Hand-over note after the visit to an arm builder's supplier

The customer sells joints to firms that build collaborative robot arms. They need a harmonic drive robot joint actuator with a torque sensor, complete with motor, holding brake and drive electronics. Their customers want to bolt it in, plug it in and run it. They expect to take 1,000 a year.

**Load and speed**
- Holds 10 kg on a 0.3 m link: 30 N m rated, and 134 N m for a moment when the arm hits something.
- Up to 240 degrees a second, turning endlessly either way.
- Lost motion no more than 30 seconds of arc.
- Reports the torque on the link. Knows motor and link position at switch-on.
- With power gone or the stop loop open, it must hold the rated load by itself.

**Size**
- Within 90 mm diameter and 80 mm length, at most 1.5 kg.
- Cables and an air hose run through the middle: at least 10 mm clear.

**What it meets**
- Link: 39 mm register, sixteen M2.5 screws and two 2.5 mm pins on a 60 mm circle.
- Arm frame, either of two ways: a front ring with twelve M2.5 screws on a 74 mm circle, or two cheeks 73 mm apart. Each cheek has two columns of three M3 screws, 23 mm apart at 11.2 mm pitch.
- Supply: 48 V with CAN on XT30 (2+2) plugs, in and on to the next joint. Motor rating 189 W.
- Stop loop: 24 V on a four-pole JST GH plug.

**Surroundings**
Indoors, dry, IP20 is enough. Gear grease must stay out of the electronics. The joint is bolted to aluminium links.

**Cost and making**
We should build it for no more than 900 euro. Our shop turns and mills from bar and plate. We can grind round work only, and there is no budget for casting tools.

The customer's fitters want to reach brake and gear with ordinary keys, without breaking glued joints.

## Design

**What the loads ask**

Ten kilograms at 0.3 m is 10 x 9.81 x 0.3 = 29 N m, so the 30 N m rating is the working load. The same weight hung sideways tilts the output by the same amount. The 134 N m is a blow from outside; the motor need not produce it, but every joint between link and frame must survive it.

I take a cup-type gear set of size 17, ratio 100, rated 31 N m and 143 N m momentary. The motor has to give 0.3 N m plus losses. A frameless motor of 0.6 N m at 3,000 rpm gives 0.6 x 314.2 = 189 W, and still makes 30 N m if the gear passes only half. The top speed of 240 degrees a second is 40 rpm, or 4,000 rpm at the rotor.

**Where the torque is measured**

A sensor on the fixed side, between circular spline and housing, would need no rotating wires. But that spline also has to centre the wave generator, and I do not want an elastic piece in that path. So the sensor sits between the cup and the link and turns with them.

The link's tilting moment must not reach the gauges. The sensor's rim is therefore screwed to the inner ring of the output bearing, and the link is bolted to that rim through the output flange. A closed web, 0.8 mm thick, joins the rim to the hub on the cup and carries torque alone. At the hub's edge, radius 15.5 mm, 134 N m gives 134,000 / (2 pi x 15.5² x 0.8) = 111 MPa of shear, which 42CrMo4 bears easily. At the gauges, radius 18.6 mm, 30 N m gives 17 MPa, or about 0.2 mV/V from a full bridge. That is small, so the amplifier sits right beside the gauges.

For the output I compare two ball bearings with one crossed roller bearing. Two rows 10 mm apart would each see 30 / 0.010 = 3 kN from tilting alone. One crossed roller bearing, 15.6 mm high, takes tilt and thrust together. Its outer ring is the 80 mm collar, which carries the frame's twelve threads.

**Wires across an endless joint**

A coiled ribbon would be cheaper than a slip ring, but it has an end. The sensor's ribbon runs rearward in a groove of an aluminium tube to a four-way slip ring. The tube turns with the output, keeps the user's cables off the fast shaft and leaves 12 mm clear.

The same tube carries the output's magnetic encoder ring to the rear, where it lies concentric with the motor's ring. One board reads both across 0.4 mm. An output encoder at the front would need a second reading board, with its wires led past the gear.

**Holding without power**

A brake on the output, with two friction faces at 20 mm radius and a friction of 0.3, would need 30 / (2 x 0.3 x 0.020) = 2.5 kN of spring force. On the rotor it needs a hundredth of that. Four springs of 14.7 N give 59 x 2 x 0.3 x 0.020 = 0.7 N m, against 0.3 N m from the rated load before gear friction helps.

The phenolic disc slides on four flats of the shaft. The armature moves 0.2 mm. The coil is rated 16 V 4 W, so it has 64 ohms: 48 V pulls it in with 0.75 A, and pulses then hold it at 16 V. Without current in the stop loop, gates cut both the motor bridge and the coil, whatever the processor does.

**Three microns at the teeth**

Thirty seconds of arc at the teeth's radius of 21.7 mm is 0.003 mm. Two things follow.

First, the cam must run true to the gear. The bearing plate and the collar are both centred on the circular spline itself, with 0.01 mm of play. Of the three, only the plate fits the housing's 71 mm bore closely, with 0.02 mm.

Second, the cam's size matters. It is one piece with the rotor shaft, and we cannot grind an oval. Sending each shaft out for grinding works against the 900 euro. I mill the cam, gauge it over its long axis, sort it in steps of 0.004 mm and have the gear set picked to its class.

**Clamping the gear**

Ten M3 x 30 screws run from the brake body's ears through housing, plate and circular spline into the collar. At 2.8 kN each and a friction of 0.15 they hold 10 x 2.8 x 0.15 x 32.6 = 137 N m. Two 3 mm pins back them, at 134 / 0.0652 = 2.1 kN each. The housing stops 0.2 mm short of the collar, so the screws clamp the gear and not the housing's rim. Their drilled holes end at height 49.0 mm, just below the roller groove, which starts at 49.4.

Between cup and sensor there is only a 12.5 mm radius to work with. Plain steel at 0.15 would hold 47 N m with nine M3 screws. A diamond-coated shim with a friction of 0.5 brings that to 9 x 2.8 x 0.5 x 12.5 = 157 N m. Three slotted spring pins back it. Solid pins would fight the scatter between two makers' holes unless cup and sensor were reamed together, which costs a set-up and ties each sensor to one gear set.

**Making it**

With no casting tools, housing, cover and output flange are cut from aluminium bar and plate. Their seats would need boring after casting anyway. Sensor, spline flange and shaft are turned from 42CrMo4. Motor, gear set, bearings, seals and slip ring are bought.

The stator is shrunk into the housing by 0.07 mm. When both are 65 K warmer, aluminium outgrows steel by 60 x 11.6e-6 x 65 = 0.045 mm, so 0.025 mm of grip remains, and a round rib keys it.

The rotor runs on two thin ball bearings. The front one is clamped in the plate by a sprung ring, and the rear one floats against a wave spring. Sealed bearings, a lip seal in the shaft's nose and O-rings keep the grease in the gear.

The drive board lies just above the rear cover, and its transistors cool into the cover through a silicone pad. Away from them a temperature sensor touches the cover through a pad of its own, and so reads the housing to which the cover is screwed. Supply and stop plugs enter through windows in the housing.

**Putting it together and opening it**

The stator goes in from the front, the brake's magnet from the rear, then the rotor from the front. The gear, already meshed and screwed to sensor and bearing, is lowered on to the wave generator and clamped from behind. Armature, disc and brake plate follow, then the motor's encoder hub on a picked shim, with four sunk screws into the shaft's end.

The tube slides in from the rear with everything bonded to it, and two set screws lock it. Output flange, boards and cover close the joint. For service the same screws open it: the tube comes out whole, and the tie screws' heads lie outside the armature and brake plate, so a key reaches them.

**Where each target stands**

- 30 N m: motor and gear cover it; the output bearing's tilting rating is to be confirmed with its supplier. Continuous running is to be tested; I estimate 70 W of heat at rated torque and speed, which needs the heat-sinking link. The stator's fit allows for a housing 65 K warmer, which would burn a hand: bare metal does so from 51 °C at a minute's touch. So when the sensor behind the rear cover reads 45 °C, the drive stops the joint, closes the brake and cuts the current. How far the hottest spot outside lies above the sensor, and how far it still climbs after the stop, has to be tested; if the two come to more than 6 K, the limit goes down. The joint's own 0.028 m² of surface sheds only some 0.028 x 10 x 25 = 7 W at 45 °C in a 20 °C room; whether the links can take the other 63 W has to be worked out before release. How much continuous torque that leaves has to be tested.
- 134 N m: not yet shown inside the joint; by calculation the weakest clamp holds 137 N m. That 2% margin is my thinnest and hangs on a friction of 0.15; the pins are there for it, but what they add, seated in aluminium and bent across the 2 mm plate, must be calculated before we release the joint. Outside, at a friction of 0.15, each link screw must pull 1.9 kN, and each front-ring or cheek screw 2.0 kN. M2.5 screws of class 12.9 can give that: 2,000 / 3.39 = 590 MPa, against a yield of 1,080.
- 240 degrees a second: to be tested, since it lies above the motor's rated 3,000 rpm. First I need the torque left at 4,000 rpm on 48 V from the maker's curve.
- Endless turning: met by the joint itself; cables and hose through the bore will twist and set their own limit. The drive therefore counts the turns and stops before a limit that the arm builder sets, or leaves off where the bore is empty. Every 10 degrees it writes turn and angle into a memory that needs no power, and at switch-on it takes the turn that lies nearest. That is right as long as the joint has moved less than 170 degrees meanwhile; the closed brake sees to it, and after work on the brake the fitter sets the count anew. Question to the buyer: must any arm turn endlessly with its bore filled, which would take an air swivel and a slip ring in those lines? The model has neither.
- Lost motion: to be tested. I estimate under 20 seconds, and it depends on the gear supplier matching the cam classes and on the front bearing staying centred in its warm aluminium seat.
- Torque reading: to be tested and calibrated on each joint.
- Positions at switch-on: met, by two absolute encoders.
- Holding without power: 0.7 N m at the rotor, about 70 N m at the output. The friction value is to be tested.
- Size: met, 80 mm diameter and 72.5 mm long, within 90 and 80.
- Mass: estimated at 1.28 kg, to be weighed.
- Passage: met, 12 mm for the 10 asked.
- Link, frame, supply and stop interfaces: met, with a 39 mm register, sixteen M2.5 and two pin holes on 60 mm; twelve M2.5 on 74 mm; cheeks 73 mm apart, each with six M3 at 23 by 11.2 mm; two XT30 (2+2) and a four-pole JST GH. At 6.3 A a joint, the 15 A sockets feed two at full load; the buyer has still to say how many share a chain.
- 48 V and 189 W: met, by a 48 V motor of 0.6 x 314.2 = 189 W.
- IP20: to be tested at the connector windows.
- Grease kept in: to be tested.
- Service with ordinary keys: met. With a thread of its own the motor's encoder hub would need a pin spanner, so four sunk M2 screws hold it to the shaft's end. Their heads are 1.25 mm high and the hub's web only 0.9 mm, so the cones reach on through slots in the shim into the mouths of the threads. The heads lie flush, 0.4 mm clear of the output's encoder hub, and cost no length.
- 900 euro: not costed; quotes for 1,000 a year and our shop hours have yet to be added up. Bar stock, the milled and sorted cam, and the spring pins serve it.

Two more things to watch: the tie screws stand in four groups and can warp the roller raceway slightly, so running torque is checked after tightening. The spring pins' strength is to be confirmed on the first joints.

design.py (build123d, millimetres) builds the pieces and their assembly, and ends with product, the parts list, where each made piece names the folder of its shop programs. Its other words: bodies: what moves as one, the first standing still; joins: how the copies of a body hold; joints: a tree, each at 0 in the pose drawn; stops: copies that meet at the end of a range; couples: gears, screws, belts and cables; springs: their two ends; cables: drawn only; order: each copy with the way it comes from, and how far; show: about six seconds of the product at work; part_of: the larger machine; yearly: how many are made in a year; spec: the ratings, loads, sizes and flows of such a product; drives: what moves each axis; tools: tool points with their payload; unit: two parts of one bought reducer or screw. Part 1 of 2:

FILE: design.py
"""Hollow-shaft strain wave joint actuator with brake, two encoders, torque sensor and built-in drive."""
from math import cos, radians, sin, tan

from build123d import *


# ---- Outside; heights count from the rear face
COLLAR_D, BAND_D, CORE_D, RING_D, BOSS_D, BORE_D = 80, 75, 66, 65, 39, 12
COVER_T, Z_BAND, Z_COLLAR, Z_COLLAR_TOP, Z_SEAM, Z_FACE, Z_TOP = 1.5, 34, 48, 58.5, 64.2, 68.2, 72.5
EDGE, LEAD_IN, RIM_R, COVER_EDGE = 0.3, 0.5, 0.5, 0.4
PLAY, PRESS, SEAT, FLOAT, BOND = 0.03, 0.02, 0.01, 0.02, 0.04  # on diameter: pilots, light presses, journals (k5), sliding rings (G7), bonded seats
CLOSE, LOOSE = 0.01, 0.2  # on diameter: the pilots that centre the cam in the gear (H6/h5), and rims that must not centre
PITCH = {2: 0.4, 2.5: 0.45, 3: 0.5}
TAP_DRILL = {2: 1.6, 2.5: 2.05, 3: 2.5}
CLEAR = {2: 2.4, 2.5: 2.7, 3: 3.4}
SINK = {2: 4.5}  # ISO 10642 heads
QUARTERS, THIRDS = (0, 90, 180, 270), (0, 120, 240)

# ---- Housing
Z_HOUSING = Z_COLLAR - 0.2  # short of the collar, so that the tie screws clamp the circular spline's flange and not this rim
PAD_X, PAD_W, PAD_FLARE, PAD_R, PAD_ROOT_R = 36.5, 31, 24, 1.5, 1.5
PAD_HOLE_Y, PAD_HOLE_Z, PAD_HOLE_PITCH, PAD_M, PAD_THREAD = 11.5, 8.6, 11.2, 3, 5
PAD_DOWEL_D, PAD_DOWEL_DEPTH = 2, 4  # for ISO 2338 pins
PAD_HOLES = [(y, PAD_HOLE_Z + k * PAD_HOLE_PITCH) for y in (-PAD_HOLE_Y, PAD_HOLE_Y) for k in range(3)]
PAD_DOWELS = [(y, PAD_HOLE_Z + 1.5 * PAD_HOLE_PITCH) for y in (-PAD_HOLE_Y, PAD_HOLE_Y)]
LAND_W, LAND_R, LAND_ROOT_R = 18, 0.6, 2.5
POCKET_AT, RIB_PITCH, RIB_TIP, RIB_FLANK, RIB_START = 53, 11, 1, 14, 0.3
POCKETS = (POCKET_AT, 180 - POCKET_AT, 180 + POCKET_AT, 360 - POCKET_AT)
WINDOW_W, Z_WINDOW = 15, 8.5  # for the body of an XT30 (2+2) plug
STOP_AT, STOP_W, Z_STOP_WINDOW = 90, 9.6, 9.3  # window of the stop socket, in the far land
GEAR_SEAT_D, STATOR_D, BRAKE_D, REAR_BORE = 71, 60, 58, 58.3
SHRINK, KEY_D, KEY_R, KEY_PLAY = 0.07, 5, 28.5, 0.1  # the stator is shrunk in, still 0.025 tight when 65 K warmer, and keyed by a round rib
# Ten screws of 2.8 kN hold 137 N m at a friction of 0.15, and two dowels back them
TIE_R, TIE_M, TIE_L, PAD_TIES, LAND_TIES = 32.6, 3, 30, (-10.5, 0, 10.5), (-8, 8)
TIE_ANGLES = [a + s for a in QUARTERS for s in (LAND_TIES if a % 180 else PAD_TIES)]
TIE_DOWEL, TIE_DOWEL_ANGLES, TIE_DOWEL_DEPTH = (3, 14), (90, 270), 5.8
# Circular spline and collar are ordered with radial slots for these dowels: their pilots centre them, and the dowels bear on the flanks alone
TIE_SLOT_L, TIE_SLOT_W, TIE_SLOT_DEPTH = 3.4, TIE_DOWEL[0] + FLOAT, 4  # the width is H7, and its middle lies within 0.02 of the pilots' centre line
EAR_X, EAR_W, EAR_R, EAR_ROOT_R, EAR_ROOT_D, EAR_PLAY = 35.6, (18, 15.3), 3.1, 2.6, 57.6, 0.2  # the brake's ears, at pads and lands
COVER_SCREWS = [(sx * 29, sy * 15.6) for sx in (-1, 1) for sy in (-1, 1)]
COVER_THREAD = 5

# ---- Rear cover and boards
INSIDE_AT = 40  # stator, brake and boards are turned by this angle: motor plug on their +x, supply sockets on their y axis
LIP_W, LIP_H, TONGUE_R, COVER_BOSS_D = 1, 0.7, 2.5, 23.4
TUBE_BEARING, Z_TUBE_BEARING, COVER_BORE = (15, 21, 4), 0.4, 19.4  # 6702, on a shoulder; it comes off the tube with the cover
Z_DRIVE, DRIVE_T, DRIVE_D, DRIVE_HOLE_D, BOARD_HOLE_D = 3.5, 1, 57, 24.4, 2.2
TABS, TAB_X, TAB_R = {0: 16.4, STOP_AT: 13.6, 180: 16.4}, 35, 2.4  # the drive board reaches into three of the ears' pockets: angle, width
STANDOFF_L, STANDOFF_AF, STANDOFF_STUD, STANDOFF_THREAD, STANDOFF_R, WASHER_T = 6, 3.5, 3, 4, 25.8, 0.3
STANDOFF_ANGLES = (64, 116, 244, 296)
SOCKET_W, SOCKET_H, SOCKET_Y, SOCKET_L, SOCKET_DROP = 13.5, 5.3, 22.5, 9.5, 2.2  # XT30 (2+2)
SOCKET_LEGS = [(-3.9, 20.2, 1.8), (1.1, 20.2, 1.8), (4.9, 21, 0.9), (4.9, 19.2, 0.9)]  # x, y, hole: 48 V, 0 V, CAN high, CAN low
STOP_SOCKET, STOP_R = (4.05, 8.25, 4.25), 32.2  # JST GH, 4 poles
PHASE_X, PHASE_PITCH, PHASE_HOLE_D, PHASE_PIN, PHASE_CUP, MOTOR_SOCKET, PLUG_GAP = 26.2, 3.5, 1.6, (2, 4.5), (1.8, 4), (4.4, 11.4, 6), 0.5
LEADS_AT, LEADS_R, LEADS_PLUG_R, LEAD_PITCH, LEAD_SOCKET = 208.5, 25.8, 20.4, 1.2, (4.5, 1.55)  # Molex Pico-EZmate, on the cover's side of the board
BRAKE_PLUG, THERMISTOR_PLUG = (2, -3.3), (3, 2.7)  # poles, place beside the leads' way
BOARD_NOTCH = (24.4, 10, 1)  # lets these plugs through: inner end, width, corner
BRUSH_Y, BRUSH_BLOCK, BRUSH_WIRE, BRUSH_AT = 14.8, (6, 3.6, 3.9), (12.4, 0.2, 0.2), 135
LINK_X, LINK, LINK_PITCH = -18.5, (4.6, 7), 1.27  # ten spring contacts between drive and encoder board
HEAT_PAD = (17, 27.5, 52, 1.25)  # inner and outer radius, half angle, thickness; the transistors squeeze it to 1
SHELL_CHIP, SHELL_PAD, SHELL_AT = (3, 2.5, 1), (4, 4, Z_DRIVE - COVER_T - 1), (25, 150)  # the housing's temperature sensor, under the drive board, and its pad as fitted; radius, angle
ENCODER_T, ENCODER_X, ENCODER_W, MOUNT_W, MOUNT_R, MOUNT_ANGLES = 1, -8.7, 16.6, 4.6, 26, (168, 192)
LINK_H, CHIP_H, READ_GAP = 2, 0.9, 0.4
Z_DRIVE_TOP = Z_DRIVE + DRIVE_T
Z_ENCODER = Z_DRIVE_TOP + LINK_H
Z_RINGS = Z_ENCODER + ENCODER_T + CHIP_H + READ_GAP
# Both rings have 32 pole pairs on the master track and 31 on the nonius track; a chip lies midway between the two
OUTPUT_RING, OUTPUT_TRACKS = (16.4, 29, 1), (18.88, 26.08)  # bore, outside, thickness; iC-MU, poles of 1.28
MOTOR_RING, MOTOR_TRACKS = (30, 44, 1), (32.74, 40.74)  # iC-MU200, poles of 2
SLIP_D, SLIP_L, SLIP_LEAD, SLIP_WAYS, SLIP_PITCH, SLIP_TRACK = 16.8, 4.1, 0.6, 4, 0.85, 0.7  # a brush lies fully on its track within 0.25 either way

BRAKE_PLATE_T, DISC_T, ARMATURE_T, AIR_GAP, BRAKE_T, EAR_T, EAR_STEP, BRAKE_BOSS_H = 2, 1, 1.4, 0.2, 5.2, 2.6, 1.4, 2.9
ARMATURE_D, ARMATURE_BORE, BRAKE_PLATE_BORE, PLATE_REBATE, DISC_D, BRAKE_BOSS_D = 57, 28, 40, (46.6, 0.6), 46, 36
COIL = (34, 46, 3.8)
POST_R, POST_D, POST_BORE, POST_SEAT, POST_ANGLES = 26, 3.8, 2.1, (3.85, 0.8), (45, 135, 225, 315)
POST_L = DISC_T + ARMATURE_T + AIR_GAP + POST_SEAT[1]
SPRING_R, SPRING_D, SPRING_WIRE, SPRING_FREE, SPRING_POCKET = 26, 3, 0.5, 6.4, (3.2, 4.4)
SPRING_ANGLES, SPRING_L = (55, 145, 235, 325), SPRING_POCKET[1] + AIR_GAP
PLUG_NOTCH, LEADS_NOTCH = (23.8, 12.4), (22.2, 6.4)  # inner end, width: the motor's and the thermistor's plug pass them
NOTCH_R, POST_PLAY, TIP_SLOT_W, DISC_PLAY, DISC_CORNER = 1.6, 0.4, 3, 0.1, 6
WAVE_SPRING_H, BRAKE_PRESS = 0.8, 0.04  # the pilot is H6/r5, so the rear bearing stays centred in a warm housing
Z_BRAKE_PLATE = Z_DRIVE_TOP + STANDOFF_L
MOUNT_T = Z_BRAKE_PLATE - Z_ENCODER - ENCODER_T
Z_DISC = Z_BRAKE_PLATE + BRAKE_PLATE_T
Z_ARMATURE = Z_DISC + DISC_T
Z_BRAKE = Z_ARMATURE + ARMATURE_T + AIR_GAP
Z_EARS, Z_TIES = Z_BRAKE + EAR_T, Z_BRAKE + EAR_STEP  # the tie screws' heads sit on a step in the ears

# ---- Motor and rotor shaft
Z_STACK, STACK_L, END_TURNS, STATOR_BORE, SLOTS = 23.7, 12, (3, 2), 37.6, 12
ROTOR_BORE, YOKE_D, ROTOR_D, POLES = 27, 32, 37, 14
REAR_BEARING, FRONT_BEARING = (25, 32, 4), (30, 37, 4)  # 6705, 6706
Z_REAR_BEARING, Z_FRONT_BEARING = Z_BRAKE + BRAKE_T + BRAKE_BOSS_H - REAR_BEARING[2], 36.8
Z_SHAFT, SHAFT_BORE, SHAFT_END_D, SHAFT_AF, FLATS_L, NOSE_ROOM, CAM_FLANGE_D, CAM_FLANGE_T = 12.2, 16.4, 24.8, 22.8, 2.8, (19, 2.3), 32, 1.3
NOSE_SEAL, OUTPUT_SEAL = (18, 24, 3), (57, 66, 3)
Z_PLATE, PLATE_T, PLATE_BOSS_D, PLATE_LIP_D, PLATE_LIP_T, RETAINER_T = 38.1, 2, 39.4, 34.8, 0.7, 0.8
RETAINER_SEAT_D, RETAINER_BEND, RETAINER_ROOM = 50, 0.2, 0.6  # the retainer springs into this room, so the circular spline seats on its flange alone
HUB_PILOT = (17.6, 2)  # in the shaft's end: diameter, depth
HUB_SHIM, HUB_SHIM_SLOT, HUB_WEB_T, HUB_LIP, HUB_ROOM = (18, 28, 0.3), 2.8, 0.8, (0.8, 0.6), 0.4
# The motor hub's sunk screws stand at the corners between the shaft's flats; wide mouths of their threads take the cones' ends, whichever shim is picked
END_SCREW_R, END_SCREW_L, END_SCREW_THREAD, END_SCREW_MOUTH, END_SCREW_ANGLES = 10.6, 6, 5.2, 0.3, (45, 135, 225, 315)
Z_RETAINER = Z_FRONT_BEARING + FRONT_BEARING[2]
Z_LEADS, Z_MOTOR_PLUG = Z_STACK - END_TURNS[0], Z_DRIVE_TOP + MOTOR_SOCKET[2] + PLUG_GAP

# ---- Gear and output bearing
RATIO = 100  # 202 teeth in the circular spline, 200 on the flexspline, which turns against the rotor
CAM_D, CAM_LIFT, WAVE_D, WAVE_W, BALLS = 30.3, 0.2, 41.3, 6.2, 23
CAM_CLASS = 0.004  # each cam is gauged over its long axis and sorted in such steps; the gear set is picked to its class
FLEX_BORE, FLEX_WALL, FLEX_L, TEETH_D, TEETH_W = WAVE_D + 2 * CAM_LIFT, 0.3, 23.7, 43.3, 6.5
FLEX_BOSS, DIAPHRAGM_T = (19, 31, 3), 0.4
SPLINE_PILOT_D, SPLINE_PILOT_H, SPLINE_D, SPLINE_FLANGE_T = 54, 1.2, 58, 2.8  # the bearing plate and the collar are centred on the circular spline itself
O_RING, O_GROOVE = (58.5, 1), (1.35, 0.78)
Z_CAM, Z_SPLINE = Z_RETAINER + CAM_FLANGE_T, Z_PLATE + PLATE_T
Z_FLEX, Z_CAM_TOP, Z_RACE = Z_CAM - 0.2, Z_CAM + WAVE_W, Z_SPLINE + SPLINE_FLANGE_T
RACE_GAP, ROLLER_D, INNER_BORE, Z_INNER, Z_ROLLERS, Z_SEAL, TIE_THREAD = 0.3, 2.5, 45.6, 48.8, 51.2, 53.3, 4.4  # the holes of both rings end short of the roller groove
SEAL_CONE, NOSE_CONE = (3, 30), (2.75, 20)  # lead-ins of the lips after ISO 6194: length, angle
COLLAR_R, COLLAR_M, COLLAR_THREAD, COLLAR_ANGLES = 37, 2.5, 6, range(15, 360, 30)

# ---- Output
OUTPUT_R, OUTPUT_M, OUTPUT_ANGLES = 30, 2.5, [(k + 0.5) * 22.5 for k in range(16)]
LINK_DOWEL_D, LINK_DOWEL_ANGLES = 2.5, (45, 225)  # for ISO 2338 pins
NOTCH_AT, NOTCH_D, NOTCH_DEPTH, BOSS_R, RELIEF_D, RELIEF = 31.3, 7.5, 1.7, 1.3, 51, 0.2
# The sensor's rim sits on the output bearing, so its web carries torque alone: 111 MPa of shear at 134 N m, 0.2 mV/V at 30
Z_SENSOR, SENSOR_SPIGOT, SENSOR_BORE, DOME_D, WEB_T, HUB_T = 58.2, 1.2, 43.4, 45.2, 0.8, 3
RIM_SCREW_R, RIM_M, RIM_L, RIM_SINK, RIM_THREAD, RIM_ANGLES = 25.1, 2.5, 6, (4.8, 2.7), 3.4, range(15, 360, 30)
# Nine screws of 2.8 kN on a diamond shim hold 157 N m at a friction of 0.5, and three spring dowels, tight in both parts, back them
HUB_R, HUB_M, HUB_L, HUB_SCREWS, SHIM_T, CLAMP_T = 12.5, 3, 8, [a + s for a in THIRDS for s in (24, 60, 96)], 0.1, 2
DOWEL, DOWEL_ANGLES = (4, 6), THIRDS  # ISO 8752, for holes of 4 H12: they give where the holes miss each other, so the neck alone centres cup and sensor
DOWEL_WALL, DOWEL_SLIT, DOWEL_CONE = 0.8, 0.4, (0.75, 0.2)  # as fitted; the cone's length and depth
Z_SET, SET_ANGLES, KEY_SLOT_W, Z_NECK = 67.7, (78, 198), 2.5, 69.6  # the tube's set screws
DOME_RING, TUBE_RING, O_SQUEEZED = (45, 1), (13.5, 1), 0.8  # these two O-rings close the room of gauges and amplifier
FLANGE_ROOMS, FLANGE_NECK = ((DOME_D + PLAY, 2.8), (36.4, 7.4)), (17, 1.5)  # diameter, depth
AMP_D, AMP_BORE, AMP_T, AMP_R, AMP_ANGLES = 36, 20.4, 0.8, 13, [a + 42 for a in THIRDS]
GAUGE, GAUGE_R, GAUGE_PAD_R, GAUGE_LEADS, GAUGE_HOLE_D = (4.4, 5, 0.1), 18.6, 16.8, (-1.3, 0, 1.3), 0.6
Z_TUBE, TUBE_D, TUBE_COLLAR, TUBE_END, TUBE_FLAT = 0.3, TUBE_BEARING[0] - FLOAT, (15.6, 1), (13.6, 1.3), (7.2, 4)
GROOVE_AT, GROOVE_W, GROOVE_FLOOR, Z_GROOVE, RIBBON_PLUG, RIBBON_R = 318, 3, 6.85, 7, (3.4, 5, 1), 13.6
Z_SLIP, Z_HUBS = Z_RINGS - SLIP_L, Z_RINGS + MOTOR_RING[2]
Z_SPIGOT, Z_CLAMP, Z_HUB = Z_CAM_TOP - NOSE_SEAL[2] - NOSE_ROOM[1] + 0.5, Z_FLEX + FLEX_L - FLEX_BOSS[2], Z_FLEX + FLEX_L + SHIM_T
Z_AMP, Z_TUBE_TOP = Z_HUB + HUB_T + WASHER_T, Z_SEAM + FLANGE_ROOMS[1][1] - 0.3
BASE = (Align.CENTER, Align.CENTER, Align.MIN)


def polar(r, angle, *z):
    return (r * cos(radians(angle)), r * sin(radians(angle)), *z)


def around(r, angles, z=0):
    return [polar(r, a, z) for a in angles]


def section(*points):
    """Half section through (radius, height); a third figure breaks that corner, a negative one rounds it."""
    with BuildSketch(Plane.XZ) as half:
        Polygon(*[p[:2] for p in points], align=None)
        for r, z, size in [p for p in points if len(p) == 3]:
            corner = half.vertices().sort_by_distance((r, z, 0))[0]
            chamfer(corner, size) if size > 0 else fillet(corner, -size)
    return half.sketch


def ring_section(bore, outside, height, edge=0):
    broken = (edge,) if edge else ()
    return section((bore / 2, 0, *broken), (outside / 2, 0, *broken), (outside / 2, height, *broken), (bore / 2, height, *broken))


def drill_depth(m, thread):
    return thread + 2.5 * PITCH[m]


def blind_hole(d, depth, pilot, pilot_depth, mouth=0.2):
    """A tapped or reamed hole, down from z = 0, with its mouth's chamfer and the drill's 140 degree point."""
    with BuildPart() as hole:
        revolve(section((0, 0), (d / 2 + mouth, 0), (d / 2, -mouth), (d / 2, -depth), (pilot / 2, -depth), (pilot / 2, -pilot_depth),
                        (0, -pilot_depth - pilot / 2 * tan(radians(20)))), Axis.Z)
    return hole.part


def tapped_hole(m, thread):
    return blind_hole(m, thread, TAP_DRILL[m], drill_depth(m, thread))


def through_holes(*patterns):
    """Cutters for circles of holes through a flat piece: radius, angles, diameter."""
    with BuildPart() as holes:
        for r, angles, d in patterns:
            with Locations(*around(r, angles)):
                Cylinder(d / 2, Z_TOP)
    return holes.part


def tie_holes():
    return through_holes((TIE_R, TIE_ANGLES, CLEAR[TIE_M]), (TIE_R, TIE_DOWEL_ANGLES, TIE_DOWEL[0] + FLOAT))


def tie_slots():
    with BuildSketch() as plan:
        for angle in TIE_DOWEL_ANGLES:
            with PolarLocations(TIE_R, 1, angle):
                SlotOverall(TIE_SLOT_L, TIE_SLOT_W)
    return plan.sketch


def hub_holes(dowel_d):
    return through_holes((HUB_R, HUB_SCREWS, CLEAR[HUB_M]), (HUB_R, DOWEL_ANGLES, dowel_d))


def corners_at(sketch, radius):
    return [v for v in sketch.vertices() if abs(Vector(v).length - radius) < 0.01]


def pad_corners():
    reach = PAD_X - BRAKE_D / 2 + 8
    inner = (PAD_X - reach, PAD_W / 2 + reach * tan(radians(PAD_FLARE)))
    return [(PAD_X, -PAD_W / 2), (PAD_X, PAD_W / 2), inner, (inner[0], -inner[1])]


def band_outline():
    """The housing ahead of the pockets: the round band, with the two pads."""
    with BuildSketch() as plan:
        Circle(BAND_D / 2)
        Rectangle(2 * PAD_X, COLLAR_D, mode=Mode.INTERSECT)
        with PolarLocations(0, 2):
            Polygon(*pad_corners(), align=None)
        fillet(corners_at(plan, Vector(PAD_X, PAD_W / 2).length), PAD_R)
    return plan.sketch


def rear_outline():
    """The housing behind the band, and the rear cover: core, two lands, two pads."""
    with BuildSketch() as plan:
        Circle(BAND_D / 2)
        Rectangle(LAND_W, COLLAR_D, mode=Mode.INTERSECT)
        Circle(CORE_D / 2)
        with PolarLocations(0, 2):
            Polygon(*pad_corners(), align=None)
        fillet(corners_at(plan, Vector(PAD_X, PAD_W / 2).length), PAD_R)
        fillet(corners_at(plan, BAND_D / 2), LAND_R)
        roots = corners_at(plan, CORE_D / 2)
        fillet([v for v in roots if abs(abs(v.X) - LAND_W / 2) < 0.01], LAND_ROOT_R)
        fillet([v for v in corners_at(plan, CORE_D / 2) if abs(v.X) > CORE_D / 3 and abs(v.Y) > 1], PAD_ROOT_R)
    return plan.sketch


def ears_outline(less=0):
    """Four ears for the tie screws: their pockets in the housing, or, less their play, the brake body's."""
    with BuildSketch() as plan:
        Circle(EAR_ROOT_D / 2 - less)
        for angle, width in zip((0, 90), EAR_W):
            RectangleRounded(2 * (EAR_X - less), width - 2 * less, EAR_R - less, rotation=angle)
        fillet(corners_at(plan, EAR_ROOT_D / 2 - less), EAR_ROOT_R + less)
    return plan.sketch


def rib_outline(z):
    """A rib along +x at that height: it rises out of the core and reaches the band."""
    low, high = CORE_D / 2 + RIB_START, BAND_D / 2 - 0.1
    tip, depth = low + (high - low) * (z - COVER_T) / (Z_BAND - COVER_T), (BAND_D - CORE_D) / 2 + 0.3
    root = RIB_TIP / 2 + depth * tan(radians(RIB_FLANK))
    return [(tip, -RIB_TIP / 2), (tip, RIB_TIP / 2), (tip - depth, root), (tip - depth, -root)]


def notch(angle, inner, width, radius=NOTCH_R):
    """A notch from the rim inward."""
    length = COLLAR_D / 2 - inner
    with BuildSketch() as plan:
        with PolarLocations(inner + length / 2, 1, angle):
            RectangleRounded(length, width, radius)
    return plan.sketch


def oval(d):
    """The cam's curve: four arcs, CAM_LIFT outside the circle d on x and inside it on y."""
    with BuildSketch() as plan:
        with BuildLine():
            for angle, lift in zip(QUARTERS, (CAM_LIFT, -CAM_LIFT) * 2):
                ThreePointArc(polar(d / 2, angle - 45), polar(d / 2 + lift, angle), polar(d / 2, angle + 45))
        make_face()
    return plan.sketch


def sector(inner, outer, middle, half_angle):
    with BuildSketch() as plan:
        Circle(outer)
        Circle(inner, mode=Mode.SUBTRACT)
        Polygon((0, 0), *around(2 * outer, (middle - half_angle, middle, middle + half_angle)), align=None, mode=Mode.INTERSECT)
    return plan.sketch


# ---- Made pieces: housing and cover

def housing_section():
    return section((REAR_BORE / 2, COVER_T, EDGE), (COLLAR_D / 2, COVER_T), (COLLAR_D / 2, Z_HOUSING), (GEAR_SEAT_D / 2, Z_HOUSING, 0.2), (GEAR_SEAT_D / 2, Z_PLATE),
                   (STATOR_D / 2, Z_PLATE, EDGE), (STATOR_D / 2, Z_STACK), (BRAKE_D / 2, Z_STACK), (BRAKE_D / 2, Z_EARS + EDGE), (REAR_BORE / 2, Z_EARS))


def make_housing():
    with BuildPart() as rib:
        for z in (COVER_T, Z_BAND):
            with BuildSketch(Plane.XY.offset(z)):
                Polygon(*rib_outline(z), align=None)
        loft(ruled=True)
    with BuildPart() as housing:
        with BuildSketch(Plane.XY.offset(COVER_T)):
            add(rear_outline())
        extrude(amount=Z_BAND - COVER_T)
        with BuildSketch(Plane.XY.offset(Z_BAND)):
            add(band_outline())
        extrude(amount=Z_HOUSING - Z_BAND)
        with Locations(*[Rot(0, 0, pocket + k * RIB_PITCH) for pocket in POCKETS for k in (-1, 0, 1)]):
            add(rib.part)
        # Seats of brake, stator and gear, in line, and the stator's keyway
        revolve(housing_section(), Axis.Z, mode=Mode.INTERSECT)
        with Locations(polar(KEY_R, INSIDE_AT, Z_STACK)):
            Cylinder(KEY_D / 2, Z_PLATE - Z_STACK, align=BASE, mode=Mode.SUBTRACT)
        # Pockets for the brake's ears, holes of tie screws and dowels, connector windows
        with BuildSketch(Plane.XY.offset(COVER_T)):
            add(ears_outline())
        extrude(amount=Z_EARS - COVER_T, mode=Mode.SUBTRACT)
        with Locations(*around(TIE_R, TIE_ANGLES)):
            Hole(CLEAR[TIE_M] / 2)
        with Locations(*around(TIE_R, TIE_DOWEL_ANGLES, Z_PLATE)):
            add(blind_hole(TIE_DOWEL[0] - PRESS, TIE_DOWEL_DEPTH, TIE_DOWEL[0] - 0.2, TIE_DOWEL_DEPTH + 1), mode=Mode.SUBTRACT)
        with BuildSketch(Plane.XY.offset(COVER_T)):
            Rectangle(WINDOW_W, COLLAR_D, rotation=INSIDE_AT)
        extrude(amount=Z_WINDOW - COVER_T, mode=Mode.SUBTRACT)
        with BuildSketch(Plane.XY.offset(COVER_T)):
            add(notch(STOP_AT, BRAKE_D / 2, STOP_W))
        extrude(amount=Z_STOP_WINDOW - COVER_T, mode=Mode.SUBTRACT)
        # Mounting holes of both pads, and the cover's threads
        for side in (-1, 1):
            with Locations(*[Location((side * PAD_X, y, z), (0, side * 90, 0)) for y, z in PAD_HOLES]):
                add(tapped_hole(PAD_M, PAD_THREAD), mode=Mode.SUBTRACT)
            with Locations(*[Location((side * PAD_X, y, z), (0, side * 90, 0)) for y, z in PAD_DOWELS]):
                add(blind_hole(PAD_DOWEL_D, PAD_DOWEL_DEPTH, PAD_DOWEL_D - 0.15, PAD_DOWEL_DEPTH + 1, 0.1), mode=Mode.SUBTRACT)
        with Locations(*[Location((x, y, COVER_T), (180, 0, 0)) for x, y in COVER_SCREWS]):
            add(tapped_hole(2, COVER_THREAD), mode=Mode.SUBTRACT)
    return housing.part


def lip_outline():
    """The cover's pilot; its tongue lies in the stop socket's window, so the cover seats one way round only."""
    lip = (REAR_BORE - 2 * PLAY) / 2
    with BuildSketch() as plan:
        Circle(lip)
        add(notch(STOP_AT, 0, STOP_W - 2 * EAR_PLAY))
        fillet(corners_at(plan, lip), TONGUE_R)
        Circle(BAND_D / 2, mode=Mode.INTERSECT)
    return plan.sketch


def make_rear_cover():
    bore, seat, top = COVER_BORE / 2, (TUBE_BEARING[1] - PRESS) / 2, Z_TUBE_BEARING + TUBE_BEARING[2]
    with BuildPart() as cover:
        extrude(rear_outline(), COVER_T, dir=(0, 0, 1))
        chamfer(cover.faces().sort_by(Axis.Z)[0].edges(), COVER_EDGE)
        with BuildSketch(Plane.XY.offset(COVER_T)):
            add(lip_outline())
            Circle(REAR_BORE / 2 - LIP_W, mode=Mode.SUBTRACT)
        extrude(amount=LIP_H)
        Cylinder(COVER_BOSS_D / 2, top, align=BASE)
        revolve(section((0, 0), (bore, 0), (bore, Z_TUBE_BEARING), (seat, Z_TUBE_BEARING), (seat, top - EDGE), (seat + EDGE, top), (0, top)), Axis.Z, mode=Mode.SUBTRACT)
        with Locations(*[Location((x, y, 0), (180, 0, 0)) for x, y in COVER_SCREWS]):
            CounterSinkHole(CLEAR[2] / 2, SINK[2] / 2, counter_sink_angle=90)
    return cover.part


def make_heat_pad():
    inner, outer, half_angle, thickness = HEAT_PAD
    with BuildPart() as pad:
        extrude(sector(inner, outer, 0, half_angle), thickness, dir=(0, 0, 1))
    return pad.part


# ---- Rotor

def rotor_shaft_section():
    z = lambda height: height - Z_SHAFT
    bore, nose, room, top = SHAFT_BORE / 2, NOSE_SEAL[1] / 2, NOSE_ROOM[0] / 2, z(Z_CAM_TOP)
    end, rear, rotor, front = SHAFT_END_D / 2, (REAR_BEARING[0] + SEAT) / 2, (ROTOR_BORE - BOND) / 2, (FRONT_BEARING[0] + SEAT) / 2
    pilot, depth = HUB_PILOT[0] / 2, HUB_PILOT[1]
    shoulder, journal, seal = z(Z_REAR_BEARING + REAR_BEARING[2]), z(Z_FRONT_BEARING) + 0.1, top - NOSE_SEAL[2]
    return section((pilot, 0, 0.2), (end, 0), (end, z(Z_REAR_BEARING) - EDGE), (rear, z(Z_REAR_BEARING)), (rear, shoulder), (rotor, shoulder, 0.2),
                   (rotor, journal), (front, journal, EDGE), (front, z(Z_RETAINER)), (CAM_FLANGE_D / 2, z(Z_RETAINER)), (CAM_FLANGE_D / 2, top),
                   (nose, top, EDGE), (nose, seal), (room, seal, EDGE), (room, seal - NOSE_ROOM[1]), (bore, seal - NOSE_ROOM[1], EDGE),
                   (bore, depth), (pilot, depth))


def shaft_end_outline():
    """Four flats turn the friction disc."""
    with BuildSketch() as plan:
        Circle(SHAFT_END_D / 2)
        Rectangle(SHAFT_AF, SHAFT_AF, mode=Mode.INTERSECT)
    return plan.sketch


def make_rotor_shaft():
    with BuildPart() as shaft:
        revolve(rotor_shaft_section(), Axis.Z)
        with BuildSketch(Plane.XY.offset(Z_CAM - Z_SHAFT)):
            Circle(CAM_FLANGE_D)
            add(oval(CAM_D + 2 * SEAT), mode=Mode.SUBTRACT)
        extrude(amount=WAVE_W, mode=Mode.SUBTRACT)
        with BuildSketch():
            Circle(SHAFT_END_D)
            add(shaft_end_outline(), mode=Mode.SUBTRACT)
        extrude(amount=FLATS_L, mode=Mode.SUBTRACT)
        for end in (0, -1):
            chamfer(shaft.faces().sort_by(Axis.Z)[end].outer_wire().edges(), EDGE)
        with Locations(*[Location(p, (180, 0, 0)) for p in around(END_SCREW_R, END_SCREW_ANGLES)]):
            add(blind_hole(2, END_SCREW_THREAD, TAP_DRILL[2], drill_depth(2, END_SCREW_THREAD), END_SCREW_MOUTH), mode=Mode.SUBTRACT)
    return shaft.part


def bearing_plate_section():
    z = lambda height: height - Z_PLATE
    seat, pilot, rim, floor, room = FRONT_BEARING[1] / 2, (SPLINE_PILOT_D - CLOSE) / 2, (GEAR_SEAT_D - FLOAT) / 2, z(Z_FRONT_BEARING), z(Z_RETAINER - RETAINER_ROOM)
    retainer, top = RETAINER_SEAT_D / 2, PLATE_T + SPLINE_PILOT_H
    return section((PLATE_LIP_D / 2, floor - PLATE_LIP_T), (PLATE_BOSS_D / 2, floor - PLATE_LIP_T, 0.2), (PLATE_BOSS_D / 2, 0), (rim, 0, LEAD_IN), (rim, PLATE_T, 0.2),
                   (pilot, PLATE_T), (pilot, top, 0.2), (retainer, top, 0.2), (retainer, room), (seat, room, EDGE), (seat, floor), (PLATE_LIP_D / 2, floor))


def make_bearing_plate():
    with BuildPart() as plate:
        revolve(bearing_plate_section(), Axis.Z)
        add(tie_holes(), mode=Mode.SUBTRACT)
    return plate.part


def make_bearing_retainer():
    """A flat ring of spring strip, drawn unbent: the floor of the circular spline's recess dishes it, and it clamps the front bearing's outer ring."""
    with BuildPart() as retainer:
        with BuildSketch():
            Circle(RETAINER_SEAT_D / 2 - LOOSE)
            Circle(PLATE_LIP_D / 2, mode=Mode.SUBTRACT)
        extrude(amount=RETAINER_T)
    return retainer.part


def motor_hub_section():
    bore, pilot, lip, dish = SHAFT_BORE / 2, (HUB_PILOT[0] - FLOAT) / 2, (MOTOR_RING[1] + BOND) / 2, BRAKE_PLATE_BORE / 2 - 0.5
    rim, room, end = MOTOR_RING[1] / 2 + HUB_LIP[0], HUB_WEB_T + HUB_ROOM, Z_SHAFT - Z_HUBS
    seat, top = end - HUB_SHIM[2], end + HUB_PILOT[1] - 0.5
    return section((MOTOR_RING[0] / 2, 0), (lip, 0), (lip, -HUB_LIP[1], 0.2), (rim, -HUB_LIP[1]), (rim, HUB_WEB_T), (dish, HUB_WEB_T), (dish, seat, 0.2), (pilot, seat), (pilot, top, 0.2),
                   (bore, top), (bore, room), (MOTOR_RING[0] / 2, room))


def make_motor_hub():
    """Carries the motor's encoder ring. Four sunk screws hold it to the shaft's end, on a shim that is picked for the ring's air gap."""
    with BuildPart() as hub:
        revolve(motor_hub_section(), Axis.Z)
        with Locations(*[Location(p, (180, 0, 0)) for p in around(END_SCREW_R, END_SCREW_ANGLES, HUB_WEB_T + HUB_ROOM)]):
            CounterSinkHole(CLEAR[2] / 2, SINK[2] / 2, counter_sink_angle=90)
    return hub.part


# ---- Brake

def brake_body_section():
    seat, pilot, ears, top = (REAR_BEARING[1] + FLOAT) / 2, (BRAKE_D + BRAKE_PRESS) / 2, EAR_X + 0.6, BRAKE_T + BRAKE_BOSS_H
    floor = Z_REAR_BEARING - WAVE_SPRING_H - Z_BRAKE
    return section((seat - 1.5, 0, 0.2), (BRAKE_D / 2, 0), (BRAKE_D / 2, EAR_STEP), (ears, EAR_STEP), (ears, EAR_T), (pilot, EAR_T), (pilot, BRAKE_T, EDGE),
                   (BRAKE_BOSS_D / 2, BRAKE_T), (BRAKE_BOSS_D / 2, top, EDGE), (seat, top, LEAD_IN), (seat, floor), (seat - 1.5, floor))


def make_brake_body():
    """The magnet of the brake, and the motor's rear end shield."""
    with BuildPart() as body:
        revolve(brake_body_section(), Axis.Z)
        with BuildSketch():
            Circle(COLLAR_D / 2)
            add(ears_outline(EAR_PLAY), rotation=-INSIDE_AT, mode=Mode.SUBTRACT)
        extrude(amount=EAR_T, mode=Mode.SUBTRACT)
        revolve(ring_section(*COIL), Axis.Z, mode=Mode.SUBTRACT)
        extrude(brake_notches(), BRAKE_T, dir=(0, 0, 1), mode=Mode.SUBTRACT)
        for r, angles, (d, depth) in ((SPRING_R, SPRING_ANGLES, SPRING_POCKET), (POST_R, POST_ANGLES, POST_SEAT)):
            with Locations(*around(r, angles)):
                Cylinder(d / 2, depth, align=BASE, mode=Mode.SUBTRACT)
        with Locations(*around(POST_R, POST_ANGLES)):
            Hole(2 / 2)
        with Locations(*around(TIE_R, [a - INSIDE_AT for a in TIE_ANGLES])):
            Hole(CLEAR[TIE_M] / 2)
    return body.part


def brake_notches():
    """The ways of the motor's plug and of the thin leads; the second opens the coil's groove, and keeps clear of the ear beside it."""
    with BuildSketch() as plan:
        add(notch(LEADS_AT, *LEADS_NOTCH))
        Circle(BRAKE_D / 2 + NOTCH_R, mode=Mode.INTERSECT)
        add(notch(0, *PLUG_NOTCH))
    return plan.sketch


def brake_ring_outline(bore):
    """Armature and brake plate, with the ways of the plugs."""
    with BuildSketch() as plan:
        Circle(ARMATURE_D / 2)
        Circle(bore / 2, mode=Mode.SUBTRACT)
        add([notch(0, *PLUG_NOTCH), notch(LEADS_AT, PLUG_NOTCH[0], LEADS_NOTCH[1])], mode=Mode.SUBTRACT)
    return plan.sketch


def make_armature():
    """Wide slots ride on the posts; narrow ones clear the studs that end in the brake plate."""
    with BuildPart() as armature:
        with BuildSketch():
            add(brake_ring_outline(ARMATURE_BORE))
            for r, angles, slot in ((POST_R, POST_ANGLES, POST_D + POST_PLAY), (STANDOFF_R, STANDOFF_ANGLES, TIP_SLOT_W)):
                for angle in angles:
                    with PolarLocations(r + slot, 1, angle):
                        SlotOverall(3 * slot, slot, mode=Mode.SUBTRACT)
        extrude(amount=ARMATURE_T)
    return armature.part


def make_brake_plate():
    with BuildPart() as plate:
        extrude(brake_ring_outline(BRAKE_PLATE_BORE), BRAKE_PLATE_T, dir=(0, 0, 1))
        Cylinder(PLATE_REBATE[0] / 2, PLATE_REBATE[1], align=BASE, mode=Mode.SUBTRACT)  # room for the motor hub
        with Locations(*[Location(p, (180, 0, 0)) for p in around(POST_R, POST_ANGLES)]):
            CounterSinkHole(CLEAR[2] / 2, SINK[2] / 2, counter_sink_angle=90)
        with Locations(*around(STANDOFF_R, STANDOFF_ANGLES), *around(MOUNT_R, MOUNT_ANGLES)):
            Hole(2 / 2)
    return plate.part


def make_friction_disc():
    with BuildPart() as disc:
        with BuildSketch():
            Circle(DISC_D / 2)
            RectangleRounded(SHAFT_AF + DISC_PLAY, SHAFT_AF + DISC_PLAY, DISC_CORNER, mode=Mode.SUBTRACT)
        extrude(amount=DISC_T)
    return disc.part


def brake_post_section():
    return section((POST_BORE / 2, 0), (POST_D / 2, 0), (POST_D / 2, POST_L, 0.15), (POST_BORE / 2, POST_L))


def make_brake_post():
    with BuildPart() as post:
        revolve(brake_post_section(), Axis.Z)
    return post.part


def make_brake_spring():
    # Five active coils, drawn as the ring that they fill
    with BuildPart() as spring:
        revolve(ring_section(SPRING_D - 2 * SPRING_WIRE, SPRING_D, SPRING_L), Axis.Z)
    return spring.part


# ---- Output

def spline_flange_section():
    z = lambda height: height - Z_CLAMP
    bore, spigot, neck, rim, (cone, angle) = TUBE_BEARING[0] / 2, NOSE_SEAL[0] / 2, (FLEX_BOSS[0] - CLOSE) / 2, FLEX_BOSS[1] / 2, NOSE_CONE
    return section((bore, z(Z_SPIGOT), 0.2), (spigot - cone * tan(radians(angle)), z(Z_SPIGOT)), (spigot, z(Z_SPIGOT) + cone), (spigot, -CLAMP_T), (rim, -CLAMP_T, 0.2), (rim, 0, EDGE),
                   (neck, 0), (neck, z(Z_NECK), EDGE), (bore, z(Z_NECK)))


def make_spline_flange():
    """Clamps the flexspline to the sensor. Its neck centres both and holds the wire tube; its spigot is the nose seal's land."""
    with BuildPart() as flange:
        revolve(spline_flange_section(), Axis.Z)
        with Locations(*around(HUB_R, HUB_SCREWS)):
            Hole(CLEAR[HUB_M] / 2)
        for angle in SET_ANGLES:
            with BuildSketch(Plane((0, 0, Z_SET - Z_CLAMP), z_dir=polar(1, angle, 0))):
                Circle(2 / 2)
            extrude(amount=HUB_R, mode=Mode.SUBTRACT)
        with BuildSketch(Plane.XY.offset(Z_SET - Z_CLAMP)):  # the ribbon's way out
            add(notch(GROOVE_AT, 0, GROOVE_W, 1))
        extrude(amount=Z_NECK - Z_SET, mode=Mode.SUBTRACT)
    return flange.part


def torque_sensor_section():
    z = lambda height: height - Z_SENSOR
    bore, spigot, (neck, hub, _), under = SENSOR_BORE / 2, (INNER_BORE - FLOAT) / 2, FLEX_BOSS, z(Z_HUB)
    return section((bore, -SENSOR_SPIGOT), (spigot, -SENSOR_SPIGOT, EDGE), (spigot, 0), (RING_D / 2, 0, EDGE), (RING_D / 2, z(Z_SEAM), 0.2), (DOME_D / 2, z(Z_SEAM)), (DOME_D / 2, under + WEB_T, EDGE),
                   (hub / 2, under + WEB_T, -0.4), (hub / 2, under + HUB_T), (neck / 2, under + HUB_T), (neck / 2, under, 0.2), (bore, under, -0.4))

def make_torque_sensor():
    """A closed web between the flexspline's hub and the rim that the link is bolted to."""
    with BuildPart() as sensor:
        revolve(torque_sensor_section(), Axis.Z)
        with Locations(*around(OUTPUT_R, [*OUTPUT_ANGLES, *QUARTERS])):
            Hole(OUTPUT_M / 2)
        with Locations(*around(OUTPUT_R, LINK_DOWEL_ANGLES)):
            Hole(LINK_DOWEL_D / 2)
        with Locations(*around(RIM_SCREW_R, RIM_ANGLES, Z_SEAM - Z_SENSOR)):
            CounterBoreHole(CLEAR[RIM_M] / 2, RIM_SINK[0] / 2, RIM_SINK[1])
        for r, angles, d in ((HUB_R, HUB_SCREWS, HUB_M), (HUB_R, DOWEL_ANGLES, DOWEL[0]), (AMP_R, AMP_ANGLES, 2)):
            with Locations(*around(r, angles)):
                Hole(d / 2)
        with BuildSketch(Plane.XY.offset(Z_HUB + WEB_T - Z_SENSOR)):  # ways to the tube's set screws
            add([notch(angle, 0, KEY_SLOT_W, 1) for angle in SET_ANGLES])
        extrude(amount=HUB_T, mode=Mode.SUBTRACT)
    return sensor.part


def output_flange_section():
    """As turned: the room round the neck is milled."""
    face, top, rebate, neck = Z_FACE - Z_SEAM, Z_TOP - Z_SEAM, DOME_D / 2 + O_SQUEEZED, TUBE_END[0] / 2 + O_SQUEEZED
    (pilot, z1), (room, z2) = [(d / 2, depth) for d, depth in FLANGE_ROOMS]
    return section((rebate, 0, EDGE), (RING_D / 2, 0, 0.2), (RING_D / 2, face, -RIM_R), (BOSS_D / 2, face), (BOSS_D / 2, top, -BOSS_R), (BORE_D / 2, top, 0.2), (BORE_D / 2, z2, 0.2),
                   (neck, z2), (neck, z2 - FLANGE_NECK[1], EDGE), (room, z2 - FLANGE_NECK[1]), (room, z1, EDGE), (pilot, z1), (pilot, O_GROOVE[0]), (rebate, O_GROOVE[0]))


def make_output_flange():
    face, (room, ceiling) = Z_FACE - Z_SEAM, FLANGE_ROOMS[1]
    with BuildPart() as flange:
        revolve(output_flange_section(), Axis.Z)
        with BuildSketch(Plane.XY.offset(ceiling)):
            Circle(room / 2)
            Circle(FLANGE_NECK[0] / 2, mode=Mode.SUBTRACT)
        extrude(amount=-FLANGE_NECK[1], mode=Mode.SUBTRACT)
        with BuildSketch(Plane.XY.offset(face)):  # relief, so that a link bears on the rim alone
            Circle(RELIEF_D / 2)
            Circle(BOSS_D / 2, mode=Mode.SUBTRACT)
        extrude(amount=-RELIEF, mode=Mode.SUBTRACT)
        with BuildSketch(Plane.XY.offset(face)):
            with Locations(*around(NOTCH_AT, QUARTERS)):
                Circle(NOTCH_D / 2)
        extrude(amount=-NOTCH_DEPTH, mode=Mode.SUBTRACT)
        with Locations(*around(OUTPUT_R, [*OUTPUT_ANGLES, *QUARTERS, *LINK_DOWEL_ANGLES])):
            Hole(CLEAR[OUTPUT_M] / 2)
    return flange.part


def wire_tube_section():
    z = lambda height: height - Z_TUBE
    r, collar, end, seat, top = TUBE_D / 2, TUBE_COLLAR[0] / 2, TUBE_END[0] / 2, z(Z_HUBS + HUB_WEB_T), z(Z_TUBE_TOP)
    return section((BORE_D / 2, 0, EDGE), (r, 0, LEAD_IN), (r, seat), (collar, seat), (collar, seat + TUBE_COLLAR[1]), (r, seat + TUBE_COLLAR[1]),
                   (r, top - TUBE_END[1], 0.2), (end, top - TUBE_END[1]), (end, top, EDGE), (BORE_D / 2, top, 0.2))


def make_wire_tube():
    """Slides in from the rear with its encoder ring, slip ring and ribbon on it; two set screws hold it by its flats."""
    top = Z_TUBE_TOP - Z_TUBE
    with BuildPart() as tube:
        revolve(wire_tube_section(), Axis.Z)
        with BuildSketch(Plane.YZ.offset(GROOVE_FLOOR)):  # the way of the sensor's ribbon
            with Locations((0, (Z_GROOVE + Z_TUBE_TOP) / 2 - Z_TUBE)):
                SlotCenterToCenter(Z_TUBE_TOP - Z_GROOVE, GROOVE_W, rotation=90)
        extrude(amount=TUBE_D, mode=Mode.SUBTRACT)
        with BuildSketch(Plane.XY.offset(top)):
            add([notch(angle - GROOVE_AT, TUBE_FLAT[0], TUBE_D) for angle in SET_ANGLES])
        extrude(amount=-TUBE_END[1] - TUBE_FLAT[1], mode=Mode.SUBTRACT)
    return tube.part


def output_hub_section():
    bore, pilot = (TUBE_D + BOND) / 2, (OUTPUT_RING[0] - BOND) / 2
    return section((bore, -OUTPUT_RING[2]), (pilot, -OUTPUT_RING[2], 0.2), (pilot, 0), (OUTPUT_RING[1] / 2, 0), (OUTPUT_RING[1] / 2, HUB_WEB_T), (bore, HUB_WEB_T, 0.12))


def make_output_hub():
    with BuildPart() as hub:
        revolve(output_hub_section(), Axis.Z)
    return hub.part


# ---- Boards

def make_encoder_mount():
    with BuildPart() as mount:
        with BuildSketch():
            SlotArc(Edge.make_three_point_arc(*around(MOUNT_R, (MOUNT_ANGLES[0], 180, MOUNT_ANGLES[1]))), MOUNT_W)
            with Locations(*around(MOUNT_R, MOUNT_ANGLES)):
                Circle(BOARD_HOLE_D / 2, mode=Mode.SUBTRACT)
        extrude(amount=MOUNT_T)
    return mount.part


def socket_legs():
    return [(side * x, side * y, d) for side in (1, -1) for x, y, d in SOCKET_LEGS]


def phase_pins():
    return [(PHASE_X, k * PHASE_PITCH) for k in (-1, 0, 1)]


def make_drive_board():
    with BuildPart() as board:
        with BuildSketch() as plan:
            Circle(DRIVE_D / 2)
            for angle, width in TABS.items():
                with PolarLocations(TAB_X / 2, 1, angle - INSIDE_AT):
                    RectangleRounded(TAB_X, width, TAB_R)
            fillet(corners_at(plan, DRIVE_D / 2), TAB_R)
            Circle(DRIVE_HOLE_D / 2, mode=Mode.SUBTRACT)
            add([notch(LEADS_AT, *BOARD_NOTCH), *[notch(angle, SOCKET_Y, WINDOW_W, 0.6) for angle in (90, 270)]], mode=Mode.SUBTRACT)
            with Locations(*around(STANDOFF_R, STANDOFF_ANGLES)):
                Circle(BOARD_HOLE_D / 2, mode=Mode.SUBTRACT)
            for x, y, d in [*socket_legs(), *[(x, y, PHASE_HOLE_D) for x, y in phase_pins()]]:
                with Locations((x, y)):
                    Circle(d / 2, mode=Mode.SUBTRACT)
        extrude(amount=DRIVE_T)
    return board.part


def make_encoder_board():
    with BuildPart() as board:
        with BuildSketch() as plan:
            Circle(DRIVE_D / 2 + 0.2)
            with Locations((ENCODER_X, 0)):
                Rectangle(DRIVE_D, ENCODER_W, align=(Align.MAX, Align.CENTER), mode=Mode.INTERSECT)
            fillet(plan.vertices(), 1)
            with Locations(*around(MOUNT_R, MOUNT_ANGLES)):
                Circle(BOARD_HOLE_D / 2, mode=Mode.SUBTRACT)
        extrude(amount=ENCODER_T)
    return board.part


def make_amplifier_board():
    with BuildPart() as board:
        with BuildSketch():
            Circle(AMP_D / 2)
            Circle(AMP_BORE / 2, mode=Mode.SUBTRACT)
            with Locations(*around(AMP_R, AMP_ANGLES)):
                Circle(BOARD_HOLE_D / 2, mode=Mode.SUBTRACT)
            with PolarLocations(GAUGE_PAD_R, 4), Locations(*[(0, y) for y in GAUGE_LEADS]):
                Circle(GAUGE_HOLE_D / 2, mode=Mode.SUBTRACT)
        extrude(amount=AMP_T)
    return board.part


# ---- Bought units

def make_collar():
    """Outer ring of the crossed roller bearing."""
    z = lambda height: height - Z_RACE
    bore, seat, rim, vee, top = (OUTPUT_SEAL[0] + RACE_GAP) / 2, (SPLINE_D + CLOSE) / 2, (GEAR_SEAT_D - LOOSE) / 2, ROLLER_D * 0.707, z(Z_COLLAR_TOP)
    with BuildPart() as collar:
        revolve(section((seat, 0), (rim, 0, EDGE), (rim, z(Z_COLLAR)), (COLLAR_D / 2, z(Z_COLLAR), -RIM_R), (COLLAR_D / 2, top, -RIM_R), (OUTPUT_SEAL[1] / 2, top, EDGE), (OUTPUT_SEAL[1] / 2, z(Z_SEAL)),
                        (bore, z(Z_SEAL)), (bore, z(Z_ROLLERS) + vee), (bore + vee, z(Z_ROLLERS)), (bore, z(Z_ROLLERS) - vee), (bore, z(Z_INNER)), (seat, z(Z_INNER))), Axis.Z)
        with Locations(*around(COLLAR_R, COLLAR_ANGLES, top)):
            add(tapped_hole(COLLAR_M, COLLAR_THREAD), mode=Mode.SUBTRACT)
        with Locations(*[Location(p, (180, 0, 0)) for p in around(TIE_R, TIE_ANGLES)]):
            add(tapped_hole(TIE_M, TIE_THREAD), mode=Mode.SUBTRACT)
        extrude(tie_slots(), TIE_SLOT_DEPTH, dir=(0, 0, 1), mode=Mode.SUBTRACT)
        mouths = [wire for wire in collar.faces().sort_by(Axis.Z)[0].inner_wires() if wire.edges().filter_by(GeomType.LINE)]
        chamfer([edge for wire in mouths for edge in wire.edges()], 0.2)
    return collar.part


def make_inner_ring():
    z = lambda height: height - Z_INNER
    outside, vee, top, (cone, angle) = OUTPUT_SEAL[0] / 2, ROLLER_D * 0.707 + 0.1, z(Z_SENSOR), SEAL_CONE
    with BuildPart() as ring:
        revolve(section((INNER_BORE / 2, 0, EDGE), (outside, 0, EDGE), (outside, z(Z_ROLLERS) - vee), (outside + vee, z(Z_ROLLERS)), (outside, z(Z_ROLLERS) + vee),
                        (outside, top - cone), (outside - cone * tan(radians(angle)), top), (INNER_BORE / 2, top, 0.2)), Axis.Z)
        with Locations(*around(RIM_SCREW_R, RIM_ANGLES, top)):
            add(tapped_hole(RIM_M, RIM_THREAD), mode=Mode.SUBTRACT)
    return ring.part


def make_circular_spline():
    bore, pilot, rim, groove = TEETH_D / 2 + 0.05, SPLINE_PILOT_D / 2, (GEAR_SEAT_D - LOOSE) / 2, sum(O_RING) / 2
    floor, top = Z_RETAINER + RETAINER_T - RETAINER_BEND - Z_SPLINE, Z_FLEX + TEETH_W - Z_SPLINE
    with BuildPart() as spline:
        revolve(section((bore, floor, EDGE), (pilot, floor), (pilot, 0, EDGE), (rim, 0, EDGE), (rim, SPLINE_FLANGE_T, EDGE), (SPLINE_D / 2, SPLINE_FLANGE_T), (SPLINE_D / 2, top, LEAD_IN), (bore, top, EDGE)), Axis.Z)
        for z in (0, SPLINE_FLANGE_T - O_GROOVE[1]):
            with BuildSketch(Plane.XY.offset(z)):
                Circle(groove + O_GROOVE[0] / 2)
                Circle(groove - O_GROOVE[0] / 2, mode=Mode.SUBTRACT)
            extrude(amount=O_GROOVE[1], mode=Mode.SUBTRACT)
        add(through_holes((TIE_R, TIE_ANGLES, CLEAR[TIE_M])), mode=Mode.SUBTRACT)
        extrude(tie_slots(), SPLINE_FLANGE_T, dir=(0, 0, 1), mode=Mode.SUBTRACT)
    return spline.part


def make_flexspline():
    # The cup, open end down. Drawn round, at the cam's long axis, and like the circular spline without its teeth
    bore, wall, neck, boss = FLEX_BORE / 2, FLEX_BORE / 2 + FLEX_WALL, FLEX_BOSS[0] / 2, FLEX_BOSS[1] / 2
    under, over, clamp = FLEX_L - 2 * DIAPHRAGM_T, FLEX_L - DIAPHRAGM_T, FLEX_L - FLEX_BOSS[2]
    with BuildPart() as cup:
        revolve(section((bore, 0), (TEETH_D / 2, 0, 0.2), (TEETH_D / 2, TEETH_W), (wall, TEETH_W + 1), (wall, over, -1), (boss, over), (boss, FLEX_L), (neck, FLEX_L),
                        (neck, clamp, EDGE), (boss, clamp), (boss, under, -1), (bore, under, -0.7)), Axis.Z)
        add(hub_holes(DOWEL[0]), mode=Mode.SUBTRACT)
    return cup.part


def make_friction_shim():
    with BuildPart() as shim:
        revolve(ring_section(FLEX_BOSS[0] + LOOSE, FLEX_BOSS[1], SHIM_T), Axis.Z)
        add(hub_holes(DOWEL[0] + LOOSE), mode=Mode.SUBTRACT)
    return shim.part


def make_hub_shim():
    """Slots, open to the bore, let the motor hub's screws through."""
    bore, outside, thickness = HUB_SHIM
    with BuildPart() as shim:
        with BuildSketch():
            Circle(outside / 2)
            Circle(bore / 2, mode=Mode.SUBTRACT)
            for angle in END_SCREW_ANGLES:
                with PolarLocations(END_SCREW_R - 1, 1, angle):
                    SlotOverall(HUB_SHIM_SLOT + 2, HUB_SHIM_SLOT, mode=Mode.SUBTRACT)
        extrude(amount=thickness)
    return shim.part


def make_wave_bearing():
    """The flexible ball bearing, as the cam bends it."""
    race = 1.1
    with BuildPart() as bearing:
        with BuildSketch():
            add(oval(WAVE_D - PLAY))
            add(oval(WAVE_D - 2 * race), mode=Mode.SUBTRACT)
            add(oval(CAM_D + 2 * race))
            add(oval(CAM_D), mode=Mode.SUBTRACT)
        extrude(amount=WAVE_W)
        with Locations(*[polar((CAM_D + WAVE_D) / 4 + CAM_LIFT * cos(radians(2 * a)), a, WAVE_W / 2) for a in (k * 360 / BALLS for k in range(BALLS))]):
            Sphere(2)
    return bearing.part


def make_stator():
    coil_r, coil_l = 23.9, 8
    with BuildPart() as stator:
        revolve(ring_section(STATOR_BORE, STATOR_D + SHRINK, STACK_L, EDGE), Axis.Z)
        with Locations((KEY_R, 0, 0)):
            Cylinder((KEY_D - KEY_PLAY) / 2, STACK_L, align=BASE)
        with BuildSketch():
            with PolarLocations(STATOR_BORE / 2, SLOTS, 180 / SLOTS):
                Rectangle(2, 1.5)
        extrude(amount=STACK_L, mode=Mode.SUBTRACT)
        with BuildSketch(Plane.XY.offset(-END_TURNS[0] + 1)):
            with PolarLocations(coil_r, SLOTS):
                RectangleRounded(coil_l - 0.6, 9.6, 2)
        extrude(amount=STACK_L + sum(END_TURNS) - 1)
        with BuildSketch(Plane.XY.offset(-END_TURNS[0])):  # the ring that joins the coils
            Circle(coil_r + coil_l / 2)
            Circle(coil_r - coil_l / 2, mode=Mode.SUBTRACT)
        extrude(amount=1)
    return stator.part


def make_rotor():
    with BuildPart() as rotor:
        revolve(ring_section(ROTOR_BORE, ROTOR_D, STACK_L, 0.2), Axis.Z)
        revolve(ring_section(ROTOR_BORE, YOKE_D, Z_FRONT_BEARING - Z_STACK, 0.2), Axis.Z)  # the yoke reaches on to the front bearing's inner ring
        with BuildSketch():  # gaps between the magnets
            with PolarLocations(YOKE_D / 2, POLES):
                Rectangle(ROTOR_D - YOKE_D, 1.2, align=(Align.MIN, Align.CENTER))
        extrude(amount=STACK_L, mode=Mode.SUBTRACT)
    return rotor.part


def make_ring(bore, outside, height, edge=0):
    with BuildPart() as ring:
        revolve(ring_section(bore, outside, height, edge), Axis.Z)
    return ring.part


def make_bearing_inner(bore, outside, width):
    land, middle = bore / 2 + 0.16 * (outside - bore), width / 2
    with BuildPart() as ring:
        revolve(section((bore / 2, 0, 0.2), (land, 0), (land, middle - 0.7), (land - 0.3, middle), (land, middle + 0.7), (land, width), (bore / 2, width, 0.2)), Axis.Z)
    return ring.part


def make_bearing_outer(bore, outside, width):
    # Outer ring, balls and shields as one
    land, middle, shield = bore / 2 + 0.16 * (outside - bore) + 0.02, width / 2, outside / 2 - 1.1
    with BuildPart() as ring:
        revolve(section((land, 0.3), (shield, 0.3), (shield, 0), (outside / 2, 0, 0.2), (outside / 2, width, 0.2), (shield, width), (shield, width - 0.3), (land, width - 0.3),
                        (land, middle + 0.7), (land - 0.3, middle), (land, middle - 0.7)), Axis.Z)
    return ring.part


def make_lip_seal(shaft, outside, width):
    """As fitted, with the lip toward +z; lip and rim are moulded oversize."""
    r, case = shaft / 2, outside / 2
    with BuildPart() as seal:
        revolve(section((r + 0.4, 0), (case, 0, 0.2), (case, width, 0.2), (case - 0.8, width), (case - 0.8, 0.8), (r + 1.1, 0.8), (r + 1.1, width - 0.4), (r + 0.3, width - 0.4), (r, width - 0.9), (r, width - 1.2), (r + 0.4, 1)), Axis.Z)
    return seal.part


def make_o_ring(bore, cord):
    with BuildPart() as ring:
        Torus((bore + cord) / 2, cord / 2)
    return ring.part


def slip_tracks():
    """The middles of the slip ring's tracks, above its rear end."""
    return [SLIP_LEAD + (k + 0.5) * SLIP_PITCH for k in range(SLIP_WAYS)]


def make_slip_ring():
    """Its tracks lie flush in the drum, and the cone spreads the brushes as the drive board goes on."""
    bore, drum = (TUBE_D + BOND) / 2, SLIP_D / 2 - 0.02
    with BuildPart() as rotor:
        revolve(section((bore, 0), (drum, 0, SLIP_LEAD), (drum, SLIP_L), (bore, SLIP_L)), Axis.Z)
        for z in slip_tracks():
            with BuildSketch(Plane.XY.offset(z - SLIP_TRACK / 2)):
                Circle(SLIP_D / 2)
                Circle(SLIP_D / 2 - 0.3, mode=Mode.SUBTRACT)
            extrude(amount=SLIP_TRACK)
    return rotor.part


def make_brush_block():
    """Four spring wires, as the slip ring bends them 0.4 aside: each lies on its track at a tangent."""
    length, width, _ = BRUSH_WIRE
    with BuildPart() as block:
        Box(*BRUSH_BLOCK, align=BASE)
        for z in slip_tracks():
            with Locations(Location((0, -BRUSH_Y, Z_SLIP - Z_DRIVE_TOP + z), (0, 0, BRUSH_AT - 90)) * Pos(length / 2 - 0.8, (SLIP_D + width) / 2, 0)):
                Box(*BRUSH_WIRE)
    return block.part
